**Hand-over after the visit to the university handling laboratory**

They study how to pick up fruit without squeezing it. They need a soft adhesion gripper: a small head that sticks to a smooth surface at a touch and lets go on command. They will use about 20 a year, indoors, on clean, dry surfaces.

**What it has to do**
- Gripping face: round, 18 mm across.
- Hold tomatoes from 30 mm across, and trusses of up to 50 g, while they are moved about.
- Carry at most 0.3 kg: a clean, smooth glass flask, hanging still.
- Take hold with a press of no more than 1 N, so that ripe fruit isn't bruised.
- Let go without anyone pulling the fruit off.
- When it hangs from its air line, settle on a surface up to 30° off level.

**Room and mass**
- Inside a 25 mm circle round the gripping axis, to pass between neighbouring fruit.
- At most 45 mm tall unloaded, coupling included.
- At most 5 g with the coupling, since it hangs on a sensitive load cell.

**What it connects to**
- Their syringe pump gives 52 kPa below ambient to 3.6 kPa above. Its line takes 1/16 inch hose barbs.
- The head must come off the line by hand, at a Luer lock to ISO 594.
- For some tests it is fixed to a stage instead. The bracket has a flat underside and one vertical M1.6 screw, 8.6 mm from the gripping axis, that projects 5 mm.

**Upkeep**
The gripping face wears. The laboratory wants to renew it with hand tools and use the hard parts again.

**Our side**
We are a small workshop for laboratory instruments, with a shared clean room. One technician builds these by hand, and we can't make hardened tooling for this job.

The designer's answer:

Heights count from the chamber's rim, the plane where the gripping membrane is bonded on.

## What an 18 mm face must do

- The face has 254 mm² (π/4 × 18²). A 0.3 kg flask pulls with 2.9 N, so the adhesion must average 12 kPa. A 50 g truss pulls with only 0.5 N.
- On a 30 mm tomato, the surface falls 3.0 mm from the middle of the face to its edge (15 − √(15² − 9²)). The face must follow that under 1 N.
- Adhesion fails by peeling from the edge, so the load must be spread over the whole face.

## Sticking, and staying stuck on a curve

**1. The face is a closed membrane covered with microfibres.** It is PDMS silicone: 0.25 mm of backing, and mushroom-tipped fibres 0.042 mm high at 0.1 mm pitch. I estimate a pull-off of 14 kPa on clean glass under full vacuum, or 3.6 N over the face. This is still to be tested.

**2. A soft chamber carries the membrane.** The alternative is a rigid cup with the membrane stretched over its mouth. With a 16 mm mouth, a 30 mm tomato would push the membrane in by 2.3 mm and stretch it by about 5%. It would spring flat as the press ended, and peel. A chamber of Shore 00-50 silicone with 0.6 mm walls wraps the fruit along with the membrane.

**3. Vacuum locks the two together.** The membrane is free over 16 mm, or 201 mm². At 52 kPa the air draws roof and membrane together with 10.5 N, against 3.6 N at pull-off. The roof therefore stays down and loads the fibres from behind, all over the face.

**4. Posts keep the air moving.** Without them the roof would close its own 1.5 mm port as it came down. There are 288 posts, 0.4 mm across and 0.3 mm high, on a 0.8 mm grid. Four stand right round the port.

**5. Release needs a puff of air.** Vented to ambient, I expect about a sixth of the hold to remain: some 0.45 N on a 30 mm tomato. A single light one would stay stuck. At +3.6 kPa the air pushes with 0.7 N (3.6 kPa × 201 mm²) and bulges the membrane, which peels from its edge.

## Pressing with something that soft

**6. A hard disc backs the roof.** Pressed through its stem alone, the roof would fold up and leave the edge of the face unloaded. The disc is 20 mm across and follows the roof's 10° cone with a 0.1 mm gap. It isn't glued, because the roof must be free to pull away downward.

**7. The case is split through the stem's axis, with a rubber ring inside.** Gluing the chamber in would scrap the case with every worn face. Clamping hard edges straight onto the gel-soft stem would cut it. The ring fits the 3.8 mm stem, and the closed case squeezes it by 0.2 mm on diameter. Its two ribs sit in grooves, and the stem's 5.4 mm flare rests on top.

**8. Two M1.6 screws close the case.** They run into brass inserts, because threads in brittle resin wouldn't survive repeated opening. The screws pull the inserts onto the floors of their seats, and epoxy only stops them turning. Two pins, 1 mm long, enter their sockets just before the ring touches both halves, at a gap of about 0.9 mm between them.

## Hanging from a hose or from a bracket

**9. The short air tube is also the tilting joint.** A ball joint would need its own air passage and add mass. About 2.6 mm of tube lies free between barb and sealing bead. At 30° its outer side stretches by 25% (1.25 mm × 0.52 rad / 2.6 mm), which silicone takes.

**10. The tube is bonded into the stem.** It stops on a shoulder. An adhesive film 4 mm long surrounds it, and a bead seals the top. At pull-off the film is sheared with 0.11 MPa (3.6 N / (π × 2.5 × 4 mm²)). The free stem below is the chamber's narrowest section: 3.6 N / 6.0 mm² = 0.6 MPa, against about 2.2 MPa at which this silicone tears.

**11. A lug takes the bracket's screw.** A brass nut sits 2.5 mm below the block's top, so a screw projecting 5 mm fills its thread and ends about 1.5 mm above the disc.

**12. The coupling is bought in nylon.** Both Luers together hold about 0.8 cm³. In stainless steel they would weigh over 6 g, more than the whole allowance. The tubes are 2.5 × 1.5 mm silicone, stretched 60% over the barbs' crests. One air line is the only supply, and its narrowest bore is 1 mm. The head has no wires.

## Making twenty a year

- **Membrane:** film cast and tipped in the clean room, then cut on a steel-rule die. This asks for a plain flat disc.
- **Chamber:** silicone injected into an evacuated mould that parts through the axis. A pin forms the bore and a plug forms the roof's inside, so the posts stand parallel to the axis. The soft lip stretches over the plug.
- **Rubber ring:** silicone pressed round a core pin, in a mould that also parts through the axis and so frees the ribs.
- **Case halves:** printed in translucent resin, then drilled for screws and seats. The sockets have 0.2 mm of play for printed pins.
- **Bought:** screws, inserts, nut, tubes, Luers, vinylsiloxane adhesive, and the tub with its padding.

## Building and renewing it

1. Push each Luer's barb into its loose tube.
2. Glue the inserts and the nut into the front half, and let the epoxy cure.
3. Stretch the ring over the flare onto the stem.
4. Wet the short tube with adhesive, push it down to the shoulder and lay the bead.
5. Close the halves round the ring and tighten the screws to 0.015 N m, dry, since thread lock cracks the resin.
6. Dip the rim in adhesive and set it on the membrane's smooth back.
7. Twist the Luers together, then test for leaks and pull-off.

To renew the face, undo the Luer and the two screws. A spare chamber comes bonded to its membrane and short tube, with the ring fitted. It brings no Luer, which would scrap a hard part with every worn face. Pull the female Luer out of the worn tube, which holds it with about 8 N. Wet its barb with alcohol and push it into the spare's tube, holding that tube and not the chamber. The case and the Luer are used again.

## Check against the brief

| Target | Verdict |
|---|---|
| 18 mm face | Met: the membrane is drawn 18 mm across |
| 20 a year, built by hand | Met: moulds for soft rubber need no hardening, and the die uses bought steel rule |
| Tomatoes from 30 mm, 50 g truss | To be tested: I estimate 2.7 N of hold against 0.5 N |
| 0.3 kg flask, still | To be tested: 3.6 N on flat glass against 2.9 N, a margin of only 1.2, and none on a 60 mm ball. Before release, the laboratory must tell us how curved its flask is where the head grips; if it is that round, the fibres must hold more |
| Press of 1 N at most | To be tested, with the coupling held: the long air line is too limp to push with. The model has no holder yet, and we must ask the laboratory what its stage can carry |
| Lets go unaided | To be tested, with air blown in |
| 30° off level | To be tested for kinking. If it kinks, more tube must lie free above the bead, for which the height limit leaves 8 mm |
| 25 mm circle | Met while it hangs straight: the lug reaches 11.35 mm from the axis. Missed at 30° of tilt, where the coupling leans out to about 15 mm. Before release, the laboratory must confirm that its fruit leaves that room |
| 45 mm tall, unloaded | Met: 37 mm from face to upper barb tip |
| 5 g | About 3.2 g estimated, to be weighed |
| Pump and Luer lock | Met: the barbs are 1/16 inch, the lock is to ISO 594, and the tube stays round to about 120 kPa of suction, against 52 kPa |
| Bracket screw | Met: the nut is 8.6 mm from the axis, and its thread ends 3.8 mm down, within the screw's 5 mm. Swivelling stays open, as told below |
| Face renewed with hand tools | Met for the case and its fasteners, with one screwdriver. To be tested for the female Luer, which moves over to the spare by hand: before release, we must test that it can be pushed into the spare's tube without straining the bead |

**Weak spots**
- Work that is moved about should weigh at most half its pull-off: 0.18 kg if flat, 0.14 kg as a 30 mm ball.
- The chamber stretches under load, by an estimated 24 mm at pull-off, so a heavy flask will sink and sway.
- Lost vacuum drops all but the lightest loads. The pump must hold its plunger still when it stops. A fallen flask can cut someone, so we supply a deep, padded tub with the heads. The flask is picked up inside it, and hangs just above the padding and below the tub's rim. Before release, the laboratory must tell us the size of its largest flask, which sets the tub's, and we must test the tub with a 0.3 kg drop. It stands apart from the head, and the model doesn't have it.
- The posts cover a fifth of the roof, so they bear about 0.29 MPa at full vacuum (10.5 N / 36 mm²) and will squash. Whether the air channels stay open needs a test. If they close, the posts must be made wider.
- One bracket screw doesn't stop the head from swivelling. A fork on the block's flat sides can, if it clears the 0.4 mm ledge on the back. The laboratory's bracket is only described as flat underneath, so we must ask whether it can be given one.
- The disc's neck is thin and is no handle.

design.py (build123d, millimetres) builds the pieces and their assembly, and ends with product, the parts list, where each made piece names the folder of its shop programs. Its other words: bodies: what moves as one, the first standing still; joins: how the copies of a body hold; joints: a tree, each at 0 in the pose drawn; after: joints that move first; holds_by: the pair that keeps a setting, or hand, or load; lifted: off the floor for this move; order: each copy with the way it comes from, and how far; show: about six seconds of the product at work; stands: false if it is held, hung or bolted down; mounted: what a wall, door or bench holds; comes_out: pulls right out; tube: a soft hose that may be pinched shut; prop: only held or worked on; flexes: a piece that bends as the hinge; part_of: the larger machine; in_place: wound, tied or threaded where it sits; carries: the load of its use; yearly: how many are made in a year; spec: the ratings, loads, sizes and flows of such a product; turn: leaves its place by turning; lead: screwed in along its way; drives: what moves each axis; tools: tool points with their payload.

FILE: design.py
"""Soft adhesion gripper, 18 mm: a microfibre membrane on a silicone chamber, hanging by its air line."""

import math

from build123d import *


# Pose. The head's heights all count from the chamber's rim.
TILT = 13
BEND_H = 10  # where the short tube bends
TILT_MOST, TWIST_MOST = 35, 30  # from the straight tube
STRETCH_MOST = 24  # on flat glass the chamber draws out so far before the membrane lets go
SWING_MOST = 75  # of the rim against the case, once the chamber is drawn out
VENTED, BLOWN = 2, 4  # the membrane's middle lies so much further from the roof than under vacuum: at 0 and at +3.6 kPa

# Membrane: a PDMS backing, covered with mushroom-tipped fibres in hexagonal packing
BACKING_T = 0.25
FIBRE_PITCH, FIBRE_D, FIBRE_CAST_H = 0.1, 0.052, 0.038  # the stalks as they are cast
FIBRE_TIP_D, FIBRE_H = 0.069, 0.042  # once they are tipped
MEMBRANE_T = round(BACKING_T + FIBRE_H, 1)  # the 29,000 fibres are drawn as one even layer
BOND_T = 0.05  # vinylsiloxane film under the rim
SEAM_ANGLE = 50  # it wets so much of the rim's round edge

# Soft chamber. Under vacuum it lies on the membrane, and both wrap the fruit; they are drawn as they leave their tools
CHAMBER_D, RIM_R = 18, 0.4
WALL = 0.6
ROOF_SLOPE, ROOF_H = 10, 1.1  # the roof's inside is so high over the lip's edge
LIP_D, LIP_H = 16, 0.35  # the lip carries the membrane
ROOT_D, ROOT_SLOPE, ROOT_R = 7, 20, 1.2  # the roof thickens toward the stem
STEM_H = 7.7
FLARE_D, FLARE_TOP_D, FLARE_H, FLARE_LAND, FLARE_R = 5.4, 3.7, 1, 0.2, 0.2
TUBE_PLAY, STEM_LEAD_IN = 0.1, 0.3  # round the tube, on diameter, and at the mouth of the bore
SHOULDER_T = 0.5  # the tube stops on it, so far above the roof's inside
POST_D, POST_H, POST_PITCH = 0.4, 0.3, 0.8  # spacer posts on a square grid
POST_FIELD = (1, 7.7)  # least and largest radius of a post's centre

# Silicone tube. It stays round to about 120 kPa of suction.
TUBE_D, TUBE_BORE = 2.5, 1.5
TUBE_SWELL_D, TUBE_TIP_D, TUBE_BLEND = 3.2, 2.8, 0.6  # the tubes are bought straight, and drawn as their barbs stretch them
TUBE_SWELL_R, TUBE_TIP_R = 8, 1
TUBE_BEND_R, TUBE_BEND_RUN = 10, 2
LONG_TUBE_L = 43  # it runs on to the syringe pump
STEM_BORE = TUBE_D + TUBE_PLAY
STEM_D = STEM_BORE + 2 * WALL

# Bead that seals the tube in the stem: (radius, height) from the flare up to the tube. Laid by hand, it is drawn round
BEAD_FOOT_H = 8.2
BEAD_OUTLINE = [(2.5, 9.6), (2.3, 10.3), (1.9, 10.7), (1.6, 11.1)]

# Rubber ring
RING_D, RING_L = 4.8, 3
RIB_D, RIB_W, RIB_PITCH = 5.2, 0.5, 1.2
RING_SQUEEZE = 0.2  # on diameter, when the case is shut
GROOVE_D, GROOVE_W = RIB_D + 0.1, RIB_W + 0.2  # room for the rubber that the squeeze displaces
RING_H = STEM_H - RING_L
RIB_HEIGHTS = [(RING_L + way * RIB_PITCH) / 2 for way in (-1, 1)]

# Case
DISC_D, DISC_T, DISC_EDGE_R = 20, 1.2, 0.25
DISC_GAP = 0.1  # over the chamber's roof, which is free to pull away
THROAT_R = 1.6  # where the disc runs into the bore
NECK_D, NECK_R = 6.3, 0.4  # it bears 8 N at the disc's edge against a preload of 1 N, and is no handle
BLOCK_W, BLOCK_H, BLOCK_TOP, BLOCK_CHAMFER = 6.5, 4.7, 9.5, 0.25  # width, underside, top
LUG_X, LUG_HOLE_X = 8.1, 8.6  # the centre of the lug's round end, and its upright hole
POCKET_D, POCKET_MOUTH = 6.4, 4  # it clears the flare and the bead, and opens through both faces
POCKET_H = STEM_H - 0.1  # its floor passes under the flare
SCREW_X, SCREW_H = 5, 7
LEDGE_X, LEDGE_H, LEDGE_OUT = 3.2, 0.7, 0.4  # on the back, from there to the lug
LEAD_IN, SEAT_LEAD_IN = 0.15, 0.2
RELIEF = 0.3  # of the bore along the split, so that the halves nip no rubber
PIN_X, PIN_H, PIN_D, PIN_L, PIN_TIP = 6.5, 8.35, 0.9, 1, 0.3  # two pins on the front half locate the back half
SOCKET_D, SOCKET_DEPTH, SOCKET_SLOT = PIN_D + 0.2, PIN_L + 0.2, 0.2  # the socket away from the lug is so much longer than wide

# Fasteners: M1.6
THREAD_D, THREAD_PITCH = 1.6, 0.35
CLEAR_D, CLEAR_CHAMFER, LUG_HOLE_D = 1.8, 0.1, 2
SCREW_L, HEAD_D, HEAD_H = 5, 2.8, 0.85  # small pan head to JCIS 10-70, type 3
RECESS_D, RECESS_W, RECESS_DEPTH = 1.5, 0.4, 0.5
HEAD_BORE_D, HEAD_BORE_DEPTH = 3, 1.2
INSERT_D, INSERT_SUNK = 3, 0.3
INSERT_L, INSERT_COLLAR = 1.8, 0.4  # a plain collar at each end
KNURL_D, KNURL_TEETH, KNURL_DEPTH = 2.9, 18, 0.18  # sunk between the collars, it keys into the epoxy
INSERT_BORE_D, INSERT_BORE_DEPTH = INSERT_D + 0.1, INSERT_SUNK + INSERT_L  # a slip fit, which leaves the brittle resin unstrained
NUT_AF, NUT_T, NUT_H = 3.2, 1.3, 5.7  # the lug's nut to ISO 4032, and the height of its underside
NEST_AF, NEST_T = NUT_AF + 0.1, NUT_T + 0.2  # the smallest such nut is 3.41 across its corners
NEST_BACK_AF = NUT_AF + 0.4  # the front half holds the nut, and the back half shuts clear of it

# Luer lock coupling to ISO 594: 6 % taper, two-start right-hand thread
LUER_TAPER, LUER_TIP_D, LUER_MOUTH_D, LUER_DEPTH, LUER_PROUD = 0.06, 3.93, 4.29, 7.5, 2.1
LUER_LEAD, LUER_ROOT_D, LUER_CREST_D, LUER_RIDGE_W, LUER_FLANK = 5, 8, 7, 0.5, 25
LUER_LUG_D, LUER_LUG_W, LUER_LUG_ARC, LUER_LUG_DROP = 7.8, 0.6, 60, 1.7
LUER_STARTS, LUER_BORE, LUER_ROOF = 2, 2, 1.2
COLLAR_D, COLLAR_L, LUER_EDGE_R = 11, 7.2, 0.5
HUB_D, HUB_FREE = 6, 2.5
FLANGE_D, FLANGE_T = 11, 2.1
FLANGE_RISE = 9.3  # its underside, above the bend
BARB_L = 5.6
BARB_SHANK_L, BARB_SHANK_D, BARB_D, BARB_TIP_D, BARB_BORE = 2.4, 1.9, 2.4, 1.4, 1  # 1/16 inch; the tip enters the tube freely
LUER_ENGAGED = (LUER_MOUTH_D - LUER_TIP_D) / LUER_TAPER
FEMALE_L = FLANGE_T + HUB_FREE - LUER_PROUD + LUER_ENGAGED

# The fruit that it holds. The upper tomato is flat under the relaxed membrane
UPPER_TOMATO = [  # (depth under the membrane, left, right), square to the stem
    (0, -11.5, 7), (1.7, -14.8, 8.8), (4.2, -17.4, 10.4), (7.7, -19.7, 11.8), (12.7, -21.4, 12.6),
    (17.7, -21.4, 12.3), (22.7, -19.4, 10.5), (26.7, -15.3, 7.3), (29.2, -10.2, 3.6), (30.2, -6, 0)]
UPPER_TOMATO_END, TOMATO_OVAL = (-3, 0, -30.4), 0.94
LOWER_TOMATO = [(0, -16.7), (8.5, -14.2), (14.3, -7.6), (16.2, 0.5), (14.2, 8.6), (8.5, 14.4), (0, 16.5)]  # (radius, height)
LOWER_TOMATO_AT = (8.7, 0, -86.6)  # from the bend, like the vine
CALYX_AT, CALYX_R = [(7.8, 0, -23.7), (10.4, 0, -69.6)], 1.8  # where the sepals meet
STALKS = [  # (x, y, z, radius)
    [(27, 0, -31, 1.6), (25.6, 0, -38.7, 1.5), (23.9, 0, -46.2, 1.7), (21.5, 0, -53.2, 1.5), (20.4, 0, -58.3, 1.3), (20.1, 0, -61.3, 1)],
    [(5, 0, -22.3, 1.6), (10.1, 0, -24.7, 1.1), (13.5, 0, -26.2, 1.4), (15.6, 0, -27.4, 1.1), (22.4, 0, -31.3, 1), (26.6, 0, -32.8, 1.2)],
    [(24, 0, -45.2, 1.3), (26, 0, -48.4, 1.1), (28.2, 0, -52, 1), (31.2, 0, -57.3, 0.9)],
    [(21.6, 0, -52.6, 1.2), (18.6, 0, -55.4, 1.1), (13.6, 0, -61.9, 1.1), (11.7, 0, -64.8, 1.6), (10.6, 0, -67.6, 1.2), (10.4, 0, -72, 1.6)],
    [(20.3, 0, -60.2, 0.7), (19.3, 0, -60, 0.6), (18, 0, -59.3, 0.4)],
]
SEPALS = [  # (x, y, z, half width, half thickness)
    [(7.6, 0, -23.6, 0.7, 0.4), (8, 2, -19.5, 1.2, 0.5), (8.4, 3.5, -16.4, 1.4, 0.5), (10.6, 4.5, -14.9, 1.2, 0.5),
     (13.5, 5, -14, 0.8, 0.4), (16.2, 5, -14.5, 0.3, 0.2)],
    [(8.3, 0, -23.9, 0.7, 0.4), (8.8, -1.7, -20.2, 1.1, 0.5), (11.6, -3, -18.3, 1.2, 0.4), (15.5, -4, -17.5, 0.9, 0.3),
     (19, -4.5, -16.5, 0.6, 0.3), (21.4, -4.5, -17, 0.4, 0.2), (22, -4.5, -18.8, 0.3, 0.2)],
    [(8, 0, -23.6, 0.5, 0.6), (10.3, 4, -21.5, 0.4, 0.9), (13.8, 6.5, -21.2, 0.3, 0.6), (17.5, 7.5, -22, 0.3, 0.3),
     (20.1, 8, -22.3, 0.2, 0.2), (22, 8, -21.7, 0.2, 0.2)],
    [(7.9, 0, -23.6, 0.7, 0.4), (7.9, -1.5, -28.3, 1.1, 0.5), (8.8, -3, -33.8, 1.4, 1.1), (10.8, -3.5, -37.6, 1, 0.9),
     (13, -4, -39.4, 0.4, 0.3), (16.1, -4, -37.8, 0.2, 0.2)],
    [(8.4, 0, -24.2, 0.5, 0.5), (9.2, 3.5, -26.2, 0.5, 1), (10.6, 6, -27.6, 0.4, 0.9), (12.2, 7.5, -28.2, 0.2, 0.3)],
    [(10.4, 0, -69.3, 0.6, 0.4), (5.4, 4, -70, 1.3, 0.4), (-0.3, 5, -70.7, 1.3, 0.6), (-5.3, 5, -71.2, 0.4, 0.3)],
    [(10.5, 0, -69.8, 0.6, 0.4), (14.5, 1, -69.1, 1.3, 0.9), (19, 2, -65.9, 1.5, 1.3), (21.9, 2.5, -63.3, 0.8, 0.6),
     (22.4, 2.5, -61.5, 0.3, 0.3), (21.9, 2.5, -60.2, 0.2, 0.2)],
    [(10.5, 0, -68.9, 0.5, 0.5), (8.9, -2.5, -68.2, 0.9, 0.6), (7.3, -4.5, -67.7, 0.9, 0.6), (6.3, -6, -68.7, 0.7, 0.5),
     (6.8, -6.8, -70.6, 0.3, 0.3)],
    [(10.4, 0, -69.6, 0.6, 0.4), (14, 4, -70.5, 1.1, 0.4), (17.8, 6.5, -71.4, 0.5, 0.4)],
]

BEND_Z = -LOWER_TOMATO_AT[2] - LOWER_TOMATO[0][1]
FLANGE_Z = BEND_Z + FLANGE_RISE
COLLAR_Z = FLANGE_Z + FLANGE_T + HUB_FREE
FACE_H = -BOND_T - MEMBRANE_T
BEND = Pos(0, 0, BEND_Z)
HEAD_AT_BEND = Rot(0, TILT, 0) * Pos(0, 0, -BEND_H)
HEAD = BEND * HEAD_AT_BEND
FACE = Pos(0, 0, FACE_H)
FRONT, BACK = -1, 1
UP = (Align.CENTER, Align.CENTER, Align.MIN)


def tan(degrees):
    return math.tan(math.radians(degrees))


def roof_inside(r):
    return ROOF_H + (LIP_D / 2 - r) * tan(ROOF_SLOPE)


def roof_outside(r):
    return roof_inside(r) + WALL * math.hypot(1, tan(ROOF_SLOPE))


def tube_seat():
    """The height of the shoulder in the stem."""
    return roof_inside(TUBE_BORE / 2) + SHOULDER_T


def disc_underside(r):
    return roof_outside(r) + DISC_GAP


def section(*corners):
    """A half section to revolve about Z. A corner is (radius, height), with a third number where it is rounded."""
    with BuildSketch(Plane.XZ, mode=Mode.PRIVATE) as sketch:
        with BuildLine():
            Polyline(*(corner[:2] for corner in corners), close=True)
        make_face()
        for r, z, radius in (corner for corner in corners if len(corner) == 3):
            fillet(sketch.vertices().sort_by_distance((r, z, 0))[0], radius)
    return sketch.sketch


def make_membrane():
    """The gripping face is at z = 0."""
    with BuildPart() as membrane:
        with BuildSketch():
            Circle(CHAMBER_D / 2)
        extrude(amount=MEMBRANE_T)
    return membrane.part


def make_rim_bond():
    """The film under the lip, and the thin seam in which it runs up the rim's round edge."""
    rim, lip = CHAMBER_D / 2, LIP_D / 2
    foot = Vector(rim - RIM_R, 0)
    seam = foot + Vector(0, RIM_R) + Vector(0, -RIM_R).rotate(Axis.Z, SEAM_ANGLE)
    with BuildPart() as bond:
        with BuildSketch(Plane.XZ):
            with BuildLine():
                Polyline(foot, (lip, 0), (lip, -BOND_T), (rim, -BOND_T), seam)
                RadiusArc(seam, foot, RIM_R)
            make_face()
        revolve(axis=Axis.Z)
    return bond.part


def make_soft_chamber():
    rim, lip, root, stem, bore, port = CHAMBER_D / 2, LIP_D / 2, ROOT_D / 2, STEM_D / 2, STEM_BORE / 2, TUBE_BORE / 2
    top = STEM_H + FLARE_H
    count = 2 * int(POST_FIELD[1] / POST_PITCH) + 1
    grid = [at.position for at in GridLocations(POST_PITCH, POST_PITCH, count, count)]
    posts = [(p.X, p.Y, roof_inside(p.length) - POST_H) for p in grid if POST_FIELD[0] < p.length < POST_FIELD[1]]
    with BuildPart() as chamber:
        revolve(section(
            (lip, 0), (rim, 0, RIM_R), (rim, roof_outside(rim), WALL + RIM_R), (root, roof_outside(root)),
            (stem, roof_outside(root) + (root - stem) * tan(ROOT_SLOPE), ROOT_R), (stem, STEM_H, FLARE_R),
            (FLARE_D / 2, STEM_H), (FLARE_D / 2, STEM_H + FLARE_LAND), (FLARE_TOP_D / 2, top),
            (bore + STEM_LEAD_IN, top), (bore, top - STEM_LEAD_IN), (bore, tube_seat()), (port, tube_seat()), (port, roof_inside(port)),
            (rim - WALL, roof_inside(rim - WALL), RIM_R), (rim - WALL, LIP_H, LIP_H / 2), (lip, LIP_H, LIP_H / 2)), Axis.Z)
        # The posts keep the port and the air channels open when the roof lies on the membrane
        with Locations(*posts):
            Cylinder(POST_D / 2, POST_H + WALL / 2, align=UP)
    return chamber.part


def make_rubber_ring():
    with BuildPart() as ring:
        Cylinder(RING_D / 2, RING_L, align=UP)
        with Locations(*((0, 0, h) for h in RIB_HEIGHTS)):
            Cylinder(RIB_D / 2, RIB_W)
        chamfer(ring.edges().filter_by(GeomType.CIRCLE).sort_by(Axis.Z)[0], LEAD_IN)
        Hole(STEM_D / 2)
        fillet(ring.edges(Select.LAST).filter_by(GeomType.CIRCLE).sort_by(Axis.Z)[-1], FLARE_R)
    return ring.part


def case_half(side):
    """What the front and the back of the case share. They meet face to face."""
    edge, neck, bore = DISC_D / 2, NECK_D / 2, (RING_D - RING_SQUEEZE) / 2
    grooves = [RING_H + h for h in RIB_HEIGHTS]
    with BuildPart(mode=Mode.PRIVATE) as half:
        # Clamp block, round at both ends, with the pocket for the flare
        with BuildSketch(Plane.XY.offset(BLOCK_H)):
            with Locations(((LUG_X - SCREW_X) / 2, 0)):
                SlotCenterToCenter(LUG_X + SCREW_X, BLOCK_W)
        extrude(amount=BLOCK_TOP - BLOCK_H)
        chamfer(half.edges().filter_by(Plane.XY), BLOCK_CHAMFER)
        revolve(section((0, POCKET_H), (POCKET_D / 2, POCKET_H), (POCKET_D / 2, BLOCK_TOP - BLOCK_CHAMFER),
                        (POCKET_D / 2 + BLOCK_CHAMFER, BLOCK_TOP), (0, BLOCK_TOP)), Axis.Z, mode=Mode.SUBTRACT)
        with Locations((0, 0, POCKET_H)):
            Box(POCKET_MOUTH, DISC_D, BLOCK_TOP, align=UP, mode=Mode.SUBTRACT)
        # Lug: the way for a carrier's screw, and the nest of its nut, which bears on the nest's roof.
        # The carrier's bracket straddles the block's flat sides, and so keeps the head from swivelling
        with Locations((LUG_HOLE_X, 0, 0)):
            Hole(LUG_HOLE_D / 2, depth=BLOCK_TOP)
        chamfer(half.edges(Select.LAST).filter_by(GeomType.CIRCLE), LEAD_IN)
        with BuildSketch(Plane((LUG_HOLE_X, 0, NUT_H + NUT_T))):
            RegularPolygon((NEST_AF if side == FRONT else NEST_BACK_AF) / 2, 6, major_radius=False)
        extrude(amount=-NEST_T, mode=Mode.SUBTRACT)
        # Bore, neck and backing disc
        Hole(bore, depth=BLOCK_TOP)
        revolve(section((bore, disc_underside(bore), THROAT_R), (edge, disc_underside(edge), DISC_EDGE_R),
                        (edge, disc_underside(edge) + DISC_T, DISC_EDGE_R), (neck, disc_underside(neck) + DISC_T, NECK_R),
                        (neck, SCREW_H), (bore, SCREW_H)), Axis.Z)
        # Grooves for the ring's ribs
        with Locations(*((0, 0, h) for h in grooves)):
            Cylinder(GROOVE_D / 2, GROOVE_W, mode=Mode.SUBTRACT)
        # Along the split, chamfers lead the ring into the bore, its ribs into the grooves and the flare over the pocket's floor.
        with BuildSketch(Plane.XY.offset(RING_H)):
            with GridLocations(2 * bore, 0, 2, 1):
                RegularPolygon(RELIEF, 4)
        extrude(amount=RING_L, mode=Mode.SUBTRACT)
        with BuildSketch(Plane.YZ):
            with Locations(*((0, h + way * GROOVE_W / 2) for h in grooves for way in (-1, 1)), (0, POCKET_H)):
                RegularPolygon(LEAD_IN, 4)
        extrude(amount=GROOVE_D / 2 + LEAD_IN, both=True, mode=Mode.SUBTRACT)
        split(bisect_by=Plane.XZ, keep=Keep.TOP if side == FRONT else Keep.BOTTOM)
    return half.part


def screw_places(side, sunk=0):
    """On the block's front or back, with z pointing out of it."""
    return [Pos(x, side * (BLOCK_W / 2 - sunk), SCREW_H) * Rot(-side * 90, 0, 0) for x in (-SCREW_X, SCREW_X)]


def seated_half(side, seat_d, depth):
    """A half with its two counterbored screw holes. The lead-in follows each seat's mouth round the block's end."""
    seat, clear = seat_d / 2, CLEAR_D / 2
    with BuildPart(mode=Mode.PRIVATE) as bore:
        revolve(section((0, 0), (seat, 0), (seat, -depth), (clear + CLEAR_CHAMFER, -depth), (clear, -depth - CLEAR_CHAMFER),
                        (clear, -BLOCK_W), (0, -BLOCK_W)), Axis.Z)
    with BuildPart(mode=Mode.PRIVATE) as half:
        add(case_half(side))
        with Locations(*screw_places(side)):
            add(bore.part, mode=Mode.SUBTRACT)
        mouths = [edge for edge in half.edges() if all(
            side * p.Y > BLOCK_W / 2 - depth / 2 and math.isclose(math.hypot(abs(p.X) - SCREW_X, p.Z - SCREW_H), seat, abs_tol=0.01)
            for p in edge.positions((0, 0.5, 1)))]
        chamfer(mouths, SEAT_LEAD_IN)
    return half.part


def make_case_front():
    with BuildPart() as case:
        # The screws draw the inserts onto the floors of their seats; the epoxy only keeps them from turning.
        add(seated_half(FRONT, INSERT_BORE_D, INSERT_BORE_DEPTH))
        # Pins, which enter the back half before it touches the ring
        with BuildSketch(Plane.XZ):
            with Locations((-PIN_X, PIN_H), (PIN_X, PIN_H)):
                Circle(PIN_D / 2)
        extrude(amount=-PIN_L)
        chamfer(case.edges().group_by(Axis.Y)[-1], PIN_TIP, LEAD_IN)
    return case.part


def make_case_back():
    with BuildPart() as case:
        add(seated_half(BACK, HEAD_BORE_D, HEAD_BORE_DEPTH))
        # Ledge along the lug's top edge
        with BuildSketch(Plane.XZ.offset(-BLOCK_W / 2 - LEDGE_OUT)):
            with Locations(((LEDGE_X + LUG_X) / 2, BLOCK_TOP - LEDGE_H / 2)):
                RectangleRounded(LUG_X - LEDGE_X, LEDGE_H, LEDGE_H / 3)
        extrude(amount=LEDGE_OUT + 2 * BLOCK_CHAMFER)
        # Sockets for the pins: the round one places the half, the long one clocks it.
        with BuildSketch(Plane.XZ):
            with Locations((PIN_X, PIN_H)):
                Circle(SOCKET_D / 2)
            with Locations((-PIN_X, PIN_H)):
                SlotCenterToCenter(SOCKET_SLOT, SOCKET_D)
        extrude(amount=-SOCKET_DEPTH, mode=Mode.SUBTRACT)
        chamfer(case.edges(Select.LAST).group_by(Axis.Y)[0], CLEAR_CHAMFER)
    return case.part


def make_clamp_screw():
    with BuildPart() as screw:
        revolve(section((0, -SCREW_L), (THREAD_D / 2 - LEAD_IN, -SCREW_L), (THREAD_D / 2, LEAD_IN - SCREW_L), (THREAD_D / 2, 0),
                        (HEAD_D / 2, 0), (HEAD_D / 2, HEAD_H, HEAD_H / 2), (0, HEAD_H)), Axis.Z)
        with BuildSketch(Plane.XY.offset(HEAD_H)):
            Rectangle(RECESS_D, RECESS_W)
            Rectangle(RECESS_W, RECESS_D)
        extrude(amount=-RECESS_DEPTH, mode=Mode.SUBTRACT)
    return screw.part


def make_insert():
    """Alike at both ends, of which one is at z = 0."""
    teeth = [Vector(KNURL_D / 2 - k % 2 * KNURL_DEPTH, 0).rotate(Axis.Z, k * 180 / KNURL_TEETH) for k in range(2 * KNURL_TEETH)]
    with BuildPart() as insert:
        with BuildSketch():
            Circle(INSERT_D / 2)
            Circle(THREAD_D / 2, mode=Mode.SUBTRACT)
        extrude(amount=-INSERT_L)
        chamfer(insert.edges().filter_by(GeomType.CIRCLE), CLEAR_CHAMFER)
        with BuildSketch(Plane.XY.offset(-INSERT_COLLAR)):
            Circle(INSERT_D / 2)
            Polygon(*teeth, align=None, mode=Mode.SUBTRACT)
        extrude(amount=2 * INSERT_COLLAR - INSERT_L, mode=Mode.SUBTRACT)
    return insert.part


def make_lug_nut():
    corner = NUT_AF / math.sqrt(3)
    with BuildPart() as nut:
        with BuildSketch():
            RegularPolygon(NUT_AF / 2, 6, major_radius=False)
            Circle(THREAD_D / 2, mode=Mode.SUBTRACT)
        extrude(amount=NUT_T)
        revolve(section((0, 0), (NUT_AF / 2 - LEAD_IN, 0), (corner + LEAD_IN, 2 * LEAD_IN), (corner + LEAD_IN, NUT_T - 2 * LEAD_IN),
                        (NUT_AF / 2 - LEAD_IN, NUT_T), (0, NUT_T)), Axis.Z, mode=Mode.INTERSECT)
    return nut.part


def barb(z, way):
    """The outline of a hose barb, from its root at z to its tip."""
    return [(d / 2, z + way * h) for d, h in ((BARB_SHANK_D, 0), (BARB_SHANK_D, BARB_SHANK_L), (BARB_D, BARB_SHANK_L), (BARB_TIP_D, BARB_L))]


def luer_thread(root, crest, width, z, turns):
    """One ridge of the Luer lock, from radius root to crest; its middle starts at z on +X."""
    foot = width / 2 + abs(crest - root) * tan(LUER_FLANK)
    with BuildPart(mode=Mode.PRIVATE) as ridge:
        with BuildLine():
            Helix(LUER_LEAD, LUER_LEAD * turns, root, center=(0, 0, z))
        sweep(section((root, z - foot), (crest, z - width / 2), (crest, z + width / 2), (root, z + foot)), is_frenet=True)
    return ridge.part


def make_female_luer():
    """The flange's underside is at z = 0."""
    floor = FEMALE_L - LUER_DEPTH
    lug = luer_thread(HUB_D / 2 - LEAD_IN, LUER_LUG_D / 2, LUER_LUG_W, FEMALE_L - LUER_LUG_DROP, LUER_LUG_ARC / 360)
    with BuildPart() as luer:
        revolve(section((FLANGE_D / 2, 0, LUER_EDGE_R), (FLANGE_D / 2, FLANGE_T, LUER_EDGE_R), (HUB_D / 2, FLANGE_T, LUER_EDGE_R / 2),
                        (HUB_D / 2, FEMALE_L), (LUER_MOUTH_D / 2, FEMALE_L, LEAD_IN), ((LUER_MOUTH_D - LUER_TAPER * LUER_DEPTH) / 2, floor),
                        (BARB_BORE / 2, floor), (BARB_BORE / 2, -BARB_L), *barb(0, -1)[::-1]), Axis.Z)
        with PolarLocations(0, LUER_STARTS):
            add(lug)
    return luer.part


def make_male_luer():
    """The collar's open end is at z = 0."""
    roof, root = COLLAR_L - LUER_ROOF, LUER_ROOT_D / 2
    # The ridges lie right under the female's lugs, and draw the tapers together.
    touch = (LUER_RIDGE_W + LUER_LUG_W) / 2 + (LUER_LUG_D - LUER_CREST_D) / 2 * tan(LUER_FLANK)
    start = LUER_ENGAGED - LUER_PROUD - LUER_LUG_DROP - touch
    ridge = luer_thread(root + LEAD_IN, LUER_CREST_D / 2, LUER_RIDGE_W, start, (roof - start - LUER_ROOF) / LUER_LEAD)
    with BuildPart() as luer:
        revolve(section((root + LEAD_IN, 0), (COLLAR_D / 2, 0, LUER_EDGE_R), (COLLAR_D / 2, COLLAR_L, LUER_EDGE_R), *barb(COLLAR_L, 1),
                        (BARB_BORE / 2, COLLAR_L + BARB_L), (BARB_BORE / 2, COLLAR_L), (LUER_BORE / 2, roof), (LUER_BORE / 2, -LUER_PROUD),
                        (LUER_TIP_D / 2, -LUER_PROUD, LEAD_IN), ((LUER_TIP_D + LUER_TAPER * (roof + LUER_PROUD)) / 2, roof),
                        (root, roof), (root, LEAD_IN)), Axis.Z)
        with PolarLocations(0, LUER_STARTS):
            add(ridge)
    return luer.part


def swollen_end(z, way, length):
    """The half section of a tube that is pushed onto a barb whose root is at z."""
    def at(d, h, *rounded):
        return (d / 2, z + way * h, *rounded)

    leaves = BARB_L - (BARB_L - BARB_SHANK_L) * (TUBE_BORE - BARB_TIP_D) / (BARB_D - BARB_TIP_D)
    return section(*barb(z, way)[:-1], at(TUBE_BORE, leaves), at(TUBE_BORE, length), at(TUBE_D, length),
                   at(TUBE_D, BARB_L + TUBE_BLEND, TUBE_TIP_R), at(TUBE_TIP_D, BARB_L - TUBE_BLEND / 2, TUBE_TIP_R),
                   at(TUBE_SWELL_D, BARB_SHANK_L, TUBE_SWELL_R), at(TUBE_SWELL_D, 0))


def make_long_tube():
    with BuildPart() as tube:
        revolve(swollen_end(0, 1, LONG_TUBE_L), Axis.Z)
    return tube.part


def tube_run(bore):
    """The short tube below its barb: through the bend, which is the origin, and down the stem to its shoulder."""
    end = (HEAD_AT_BEND * Pos(0, 0, tube_seat())).position
    with BuildPart(mode=Mode.PRIVATE) as run:
        with BuildLine():
            FilletPolyline((0, 0, TUBE_BEND_RUN), (0, 0, 0), end, radius=TUBE_BEND_R)
        with BuildSketch(Plane.XY.offset(TUBE_BEND_RUN)):
            Circle(TUBE_D / 2)
            if bore:
                Circle(TUBE_BORE / 2, mode=Mode.SUBTRACT)
        sweep()
    return run.part


def make_short_tube():
    with BuildPart() as tube:
        revolve(swollen_end(FLANGE_RISE, -1, FLANGE_RISE - TUBE_BEND_RUN), Axis.Z)
        add(tube_run(bore=True))
    return tube.part


def make_tube_bond():
    """A bead on the flare, and a film between tube and stem as far down as the ring goes. Below that the stem is free to draw out."""
    flare_top, top, bore = STEM_H + FLARE_H, BEAD_OUTLINE[-1], STEM_BORE / 2
    foot = (FLARE_TOP_D / 2 + (flare_top - BEAD_FOOT_H) * (FLARE_D - FLARE_TOP_D) / 2 / (FLARE_H - FLARE_LAND), BEAD_FOOT_H)
    with BuildPart() as bead:
        with BuildSketch(Plane.XZ):
            with BuildLine():
                Polyline(top, (0, top[1]), (0, RING_H), (bore, RING_H), (bore, flare_top - STEM_LEAD_IN), (bore + STEM_LEAD_IN, flare_top),
                         (FLARE_TOP_D / 2, flare_top), foot)
                Spline(foot, *BEAD_OUTLINE)
            make_face()
        revolve(axis=Axis.Z)
        add(HEAD_AT_BEND.inverse() * tube_run(bore=False), mode=Mode.SUBTRACT)
    return bead.part


def make_upper_tomato():
    """The membrane holds it at z = 0."""
    slices = []
    for depth, left, right in UPPER_TOMATO:
        with BuildSketch(Plane(((left + right) / 2, 0, -depth)), mode=Mode.PRIVATE) as oval:
            Ellipse((right - left) / 2, TOMATO_OVAL * (right - left) / 2)
        slices.append(oval.sketch.face())
    with BuildPart() as tomato:
        loft([*slices, Vertex(*UPPER_TOMATO_END)])
    return tomato.part


def make_lower_tomato():
    with BuildPart() as tomato:
        with BuildSketch(Plane.XZ):
            with BuildLine():
                Spline(*LOWER_TOMATO, tangents=((1, 0), (-1, 0)), tangent_scalars=(1, 1))
                Line(LOWER_TOMATO[-1], LOWER_TOMATO[0])
            make_face()
        revolve(axis=Axis.Z)
    return tomato.part


def twig(rows):
    """A stalk or sepal, lofted through ovals that stand square to its run, at each row and halfway between."""
    run = Edge.make_spline([Vector(row[:3]) for row in rows])
    along = [0, *(run.param_at_point(row[:3]) for row in rows[1:-1]), 1]
    stations = [(t, row[3], row[-1]) for t, row in zip(along, rows)]
    stations += [tuple((u + v) / 2 for u, v in zip(a, b)) for a, b in zip(stations, stations[1:])]
    ovals = []
    for t, width, thickness in sorted(stations):
        with BuildSketch(Plane(run @ t, x_dir=(run % t).cross(Vector(0, 1, 0)), z_dir=run % t), mode=Mode.PRIVATE) as oval:
            with BuildLine():
                Spline(*((thickness * math.cos(math.tau * k / 8), width * math.sin(math.tau * k / 8)) for k in range(8)), periodic=True)
            make_face()
        ovals.append(oval.sketch.face())
    with BuildPart(mode=Mode.PRIVATE) as shoot:
        loft(ovals)
    return shoot.part


def make_vine():
    """The bend of the short tube is its origin."""
    fruit = [HEAD_AT_BEND * FACE * make_upper_tomato(), Pos(LOWER_TOMATO_AT) * make_lower_tomato()]
    twigs = [twig(rows) for rows in STALKS + SEPALS]
    with BuildPart() as vine:
        with Locations(*CALYX_AT):
            Sphere(CALYX_R)
        for one in twigs:
            add(one, clean=False)
        add(fruit, clean=False, mode=Mode.SUBTRACT)
    return vine.part


if __name__ == "__main__":
    screw, insert = make_clamp_screw(), make_insert()
    assembly = Compound(children=[
        Pos(0, 0, COLLAR_Z + COLLAR_L) * make_long_tube(),  # Long tube-1
        Pos(0, 0, COLLAR_Z) * make_male_luer(),  # Male Luer-1
        Pos(0, 0, FLANGE_Z) * make_female_luer(),  # Female Luer-1
        BEND * make_short_tube(),  # Short tube-1
        HEAD * make_tube_bond(),  # Tube bond-1
        HEAD * make_case_front(),  # Case front-1
        HEAD * make_case_back(),  # Case back-1
        *[HEAD * place * screw for place in screw_places(BACK, HEAD_BORE_DEPTH)],  # Clamp screw
        *[HEAD * place * insert for place in screw_places(FRONT, INSERT_SUNK)],  # Insert
        HEAD * Pos(LUG_HOLE_X, 0, NUT_H) * make_lug_nut(),  # Lug nut-1
        HEAD * Pos(0, 0, RING_H) * make_rubber_ring(),  # Rubber ring-1
        HEAD * make_soft_chamber(),  # Soft chamber-1
        HEAD * make_rim_bond(),  # Rim bond-1
        HEAD * FACE * make_membrane(),  # Membrane-1
        HEAD * FACE * make_upper_tomato(),  # Upper tomato-1
        BEND * make_vine(),  # Vine-1
        BEND * Pos(LOWER_TOMATO_AT) * make_lower_tomato(),  # Lower tomato-1
    ])


def on_stem(height):
    return list((HEAD * Pos(0, 0, height)).position)


UP_STEM, DOWN_STEM = (list(Vector(0, 0, way).rotate(Axis.Y, TILT)) for way in (1, -1))
FRUIT = ["Upper tomato-1", "Vine-1", "Lower tomato-1"]
TRUSS = "two cherry tomatoes on the vine"
PULL_OFF = 3.6  # newtons at full vacuum on flat glass; on glass balls of 60, 30 and 15 it is 2.9, 2.7 and 1.2, and vented a sixth of each

product = {
    "name": "Soft adhesion gripper, 18 mm",
    "yearly": 20,
    "part_of": "test rig with a vertical stage and a syringe pump",
    "pieces": {
        "Membrane": {"folder": "membrane", "material": "silicone", "finish": "translucent #dfe8dc rubber"},
        "Soft chamber": {"folder": "soft_chamber", "material": "silicone", "finish": "translucent #c9dccf rubber"},
        "Rubber ring": {"folder": "rubber_ring", "material": "silicone", "finish": "black rubber"},
        "Case front": {"folder": "case_front", "material": "resin", "finish": "translucent #7cc0d8 plastic"},
        "Case back": {"folder": "case_back", "material": "resin", "finish": "translucent #7cc0d8 plastic"},
        "Clamp screw": {"bought": "precision pan head screw M1.6 x 5, cross recess, JCIS 10-70 type 3", "material": "stainless steel 304", "finish": "stainless steel",
                        "threads": [{"male": True, "d": THREAD_D, "pitch": THREAD_PITCH, "from": [0, 0, 0], "to": [0, 0, -SCREW_L]}]},
        "Insert": {"bought": "knurled brass insert M1.6, 3 x 1.8", "material": "brass", "finish": "brass", "grams": 0.07,
                   "threads": [{"male": False, "d": THREAD_D, "pitch": THREAD_PITCH, "from": [0, 0, 0], "to": [0, 0, -INSERT_L]}]},
        "Lug nut": {"bought": "ISO4032 M1.6", "material": "brass", "finish": "brass"},
        # The adhesive is bought as a paste, and takes these two shapes as it cures in place
        "Rim bond": {"bought": "two-part vinylsiloxane adhesive, dipped film", "material": "silicone", "finish": "#a5d84a rubber"},
        "Tube bond": {"bought": "two-part vinylsiloxane adhesive, dispensed bead", "material": "silicone", "finish": "#a5d84a rubber"},
        "Short tube": {"bought": "silicone tube 2.5 x 1.5, cut to 16.5", "material": "silicone", "finish": "translucent #a9d2e6 rubber", "tube": TUBE_D},
        "Long tube": {"bought": "silicone tube 2.5 x 1.5, to the syringe pump", "material": "silicone", "finish": "translucent #a9d2e6 rubber", "tube": TUBE_D},
        "Female Luer": {"bought": "female Luer lock to 1/16 inch hose barb, nylon", "material": "PA6", "finish": "#e4f0f2 plastic"},
        "Male Luer": {"bought": "male Luer lock to 1/16 inch hose barb, nylon", "material": "PA6", "finish": "#e4f0f2 plastic"},
        "Upper tomato": {"bought": TRUSS, "finish": "#c8281e plastic", "grams": 20.5, "prop": True},
        "Lower tomato": {"bought": TRUSS, "finish": "#c8281e plastic", "grams": 19.8, "prop": True},
        "Vine": {"bought": TRUSS, "finish": "#2a7a3c plastic", "grams": 0.7, "prop": True},
    },
    # Short tube, chamber and membrane each span two bodies, and are listed with their far end: the stem stays in the case, the membrane's edge on its bond
    "bodies": {
        "line": ["Long tube-1", "Male Luer-1", "Female Luer-1"],
        "head": ["Short tube-1", "Tube bond-1", "Case front-1", "Case back-1", "Clamp screw-1", "Clamp screw-2",
                 "Insert-1", "Insert-2", "Lug nut-1", "Rubber ring-1"],
        "rim": ["Soft chamber-1", "Rim bond-1"],
        "membrane": ["Membrane-1"],
        "fruit": FRUIT,
    },
    "joins": [
        # Each tube's bore of 1.5 is stretched over a barb of 2.4, and holds about 8 N.
        ["Long tube-1", "Male Luer-1", "press"], ["Short tube-1", "Female Luer-1", "press"],
        ["Male Luer-1", "Female Luer-1", "press"],  # a taper that the lock's thread draws tight and that is undone by hand
        # At pull-off the film round the tube is sheared with 0.11 MPa, and the free stem bears 0.6 MPa of the 2.2 at which it tears.
        ["Tube bond-1", "Short tube-1", "glue"], ["Tube bond-1", "Soft chamber-1", "glue"],
        ["Rim bond-1", "Soft chamber-1", "glue"], ["Rim bond-1", "Membrane-1", "glue"],
        # Epoxy, which also fills the play of a small nut in its nest; each holds about 40 N mm against the screws' 15.
        ["Insert-1", "Case front-1", "glue"], ["Insert-2", "Case front-1", "glue"], ["Lug nut-1", "Case front-1", "glue"],
    ],
    # No joint is rigid, and none has a hard stop. All move while the carrier holds the gripper clear of the floor.
    "joints": [
        # The short tube bends and twists over its free length, not about one point; the long tube's sway is left out
        {"name": "neck", "type": "ball", "on": "line", "moves": "head", "at": [0, 0, BEND_Z], "axis": [0, 0, 1], "flexes": "Short tube-1", "lifted": True,
         "range": {"tilt": [-TILT_MOST - TILT, TILT_MOST - TILT], "lean": [-TILT_MOST, TILT_MOST], "turn": [-TWIST_MOST, TWIST_MOST]}},
        # The load draws the stem out: the fruit by about as much as the chamber's collapse takes up, and the pull-off force all the way.
        # Drawn out, it bends any way, of which one is listed
        {"name": "stretch", "type": "turn-slide", "on": "head", "moves": "rim", "at": on_stem(ROOF_H), "axis": DOWN_STEM, "about": [0, 1, 0],
         "range": {"slide": [0, STRETCH_MOST], "turn": [-SWING_MOST, SWING_MOST]}, "after": {"stretch.slide": STRETCH_MOST},
         "flexes": "Soft chamber-1", "holds_by": "load", "lifted": True},
        # The membrane's middle, with the fruit on it, against the chamber. 0 is full vacuum, the grip: the chamber has come down onto the membrane,
        # which lies on the fruit all over. As air comes in, the two open like a lens about their bonded edge, and the fibres peel from outside in.
        {"name": "pressure", "type": "slide", "on": "rim", "moves": "membrane", "at": on_stem(FACE_H / 2), "axis": DOWN_STEM, "range": [0, BLOWN],
         "flexes": "Membrane-1", "holds_by": "load", "lifted": True},
        # No guide or clamp: under vacuum the fibres hold the fruit with 2.7 N against its 0.4, and it is free once the air has peeled them off
        {"name": "release", "type": "slide", "on": "membrane", "moves": "fruit", "at": on_stem(FACE_H), "axis": DOWN_STEM, "range": [0, STRETCH_MOST],
         "comes_out": True, "holds_by": ["Membrane-1", "Upper tomato-1"], "after": {"pressure": BLOWN}, "lifted": True},
    ],
    # The one supply is air, -52 to +3.6 kPa, from a syringe pump on the bench, which is left out; the head has no motor, wire, board or sensor.
    # Chamber and membrane are the actuator: the air draws them together with 7 N at -35 kPa and 10 N at -52, at an estimated speed.
    # The ratings are what the fibres pass on to flat glass at these two pressures.
    "drives": [{"joint": "pressure", "by": ["Soft chamber-1", "Membrane-1"], "rated": 3.2, "peak": PULL_OFF, "speed": 2}],
    # The payload is the most that it carries: a clean glass flask, hanging still under full vacuum. It is no rating for small balls or other surfaces.
    # Work that is moved about weighs half of its pull-off at most: 0.18 kg if flat, 0.14 kg as a ball of 30, 0.06 kg as a ball of 15.
    "tools": [{"on": "Membrane-1", "at": on_stem(FACE_H), "payload_kg": 0.3}],
    "order": [
        # Each barb goes into its tube while that is loose, wetted with alcohol and held in a split block.
        {"group": "inlet", "steps": [
            {"put": ["Short tube-1"]},
            {"put": ["Female Luer-1"], "from": [0, 0, 1], "travel": 10}]},
        {"group": "hose", "steps": [
            {"put": ["Long tube-1"]},
            {"put": ["Male Luer-1"], "from": [0, 0, -1], "travel": 10}]},
        {"group": "front", "steps": [  # its epoxy cures before the case is shut
            {"put": ["Case front-1"]},
            {"put": ["Insert-1", "Insert-2"], "from": [0, FRONT, 0], "travel": 6},
            {"put": ["Lug nut-1"], "from": [0, BACK, 0], "travel": 6}]},
        {"put": ["Soft chamber-1"]},  # on a cone with a wire through its port, which backs the shoulder and guides the tube
        {"put": ["Rubber ring-1"], "from": UP_STEM, "travel": 8},  # stretched over the flare
        {"put": ["@inlet"], "from": UP_STEM, "travel": 10},  # down to the shoulder; the tube is still straight
        {"put": ["Tube bond-1"], "in_place": "poured"},  # the film goes in on the tube, and the bead is laid from a nozzle
        {"put": ["@front"], "from": [0, FRONT, 0], "travel": 15},
        {"put": ["Case back-1"], "from": [0, BACK, 0], "travel": 15},
        {"put": ["Clamp screw-1", "Clamp screw-2"], "from": [0, BACK, 0], "travel": 10},  # to 0.015 N m, dry: thread lock cracks the resin
        {"put": ["Rim bond-1"], "in_place": "poured"},  # the rim is dipped in a film of it, and it cures after the next step
        {"put": ["Membrane-1"], "from": DOWN_STEM, "travel": 10},  # on its liner, which stays on until the first use
        {"put": ["@hose"], "from": [0, 0, 1], "travel": 8, "lead": LUER_LEAD, "at": [0, 0, COLLAR_Z]},
        {"put": FRUIT, "from": DOWN_STEM, "travel": 15},
    ],
    "show": [
        # Under full vacuum it carries the fruit about, and keeps it through a jerk of about 2 N.
        {"move": {"neck.tilt": 10, "neck.lean": 15, "neck.turn": 20}, "seconds": 0.6},
        {"move": {"neck.tilt": -26, "neck.lean": -15, "neck.turn": -20}, "seconds": 0.8},
        {"move": {"neck.tilt": -TILT, "neck.lean": 0, "neck.turn": 0, "stretch.slide": 14, "stretch.turn": 20}, "seconds": 0.9},
        {"move": {"stretch.slide": 0, "stretch.turn": 0}, "seconds": 0.6},
        # Air is blown in, the membrane peels, and the fruit drops.
        {"move": {"pressure": BLOWN}, "seconds": 0.7},
        {"move": {"release": STRETCH_MOST}, "seconds": 0.4},
        # Vented, it is set on the fruit again. The fruit stays where it is while the vacuum brings the chamber down, and is then taken up.
        {"move": {"pressure": VENTED}, "seconds": 0.5},
        {"move": {"release": 0}, "seconds": 0.8},
        {"move": {"pressure": 0, "stretch.slide": VENTED}, "seconds": 0.7},
        {"move": {"stretch.slide": 0, "neck.tilt": 0}, "seconds": 0.4},
    ],
    "carries": [{"on": ["Membrane-1"], "newtons": PULL_OFF}],  # the most that can reach the structure before the fibres let go
    "stands": False,
    "mounted": ["Long tube-1"],  # held further up, by a hand or the carrier
    "spec": {
        "grams": 3.2,
        # The 0.52 bar are below ambient, and the way ends blind in the chamber
        "flows": [{"of": "air", "bar": 0.52, "in": [0, 0, COLLAR_Z + COLLAR_L + LONG_TUBE_L - 1], "out": on_stem(ROOF_H), "bore": BARB_BORE}],
    },
}
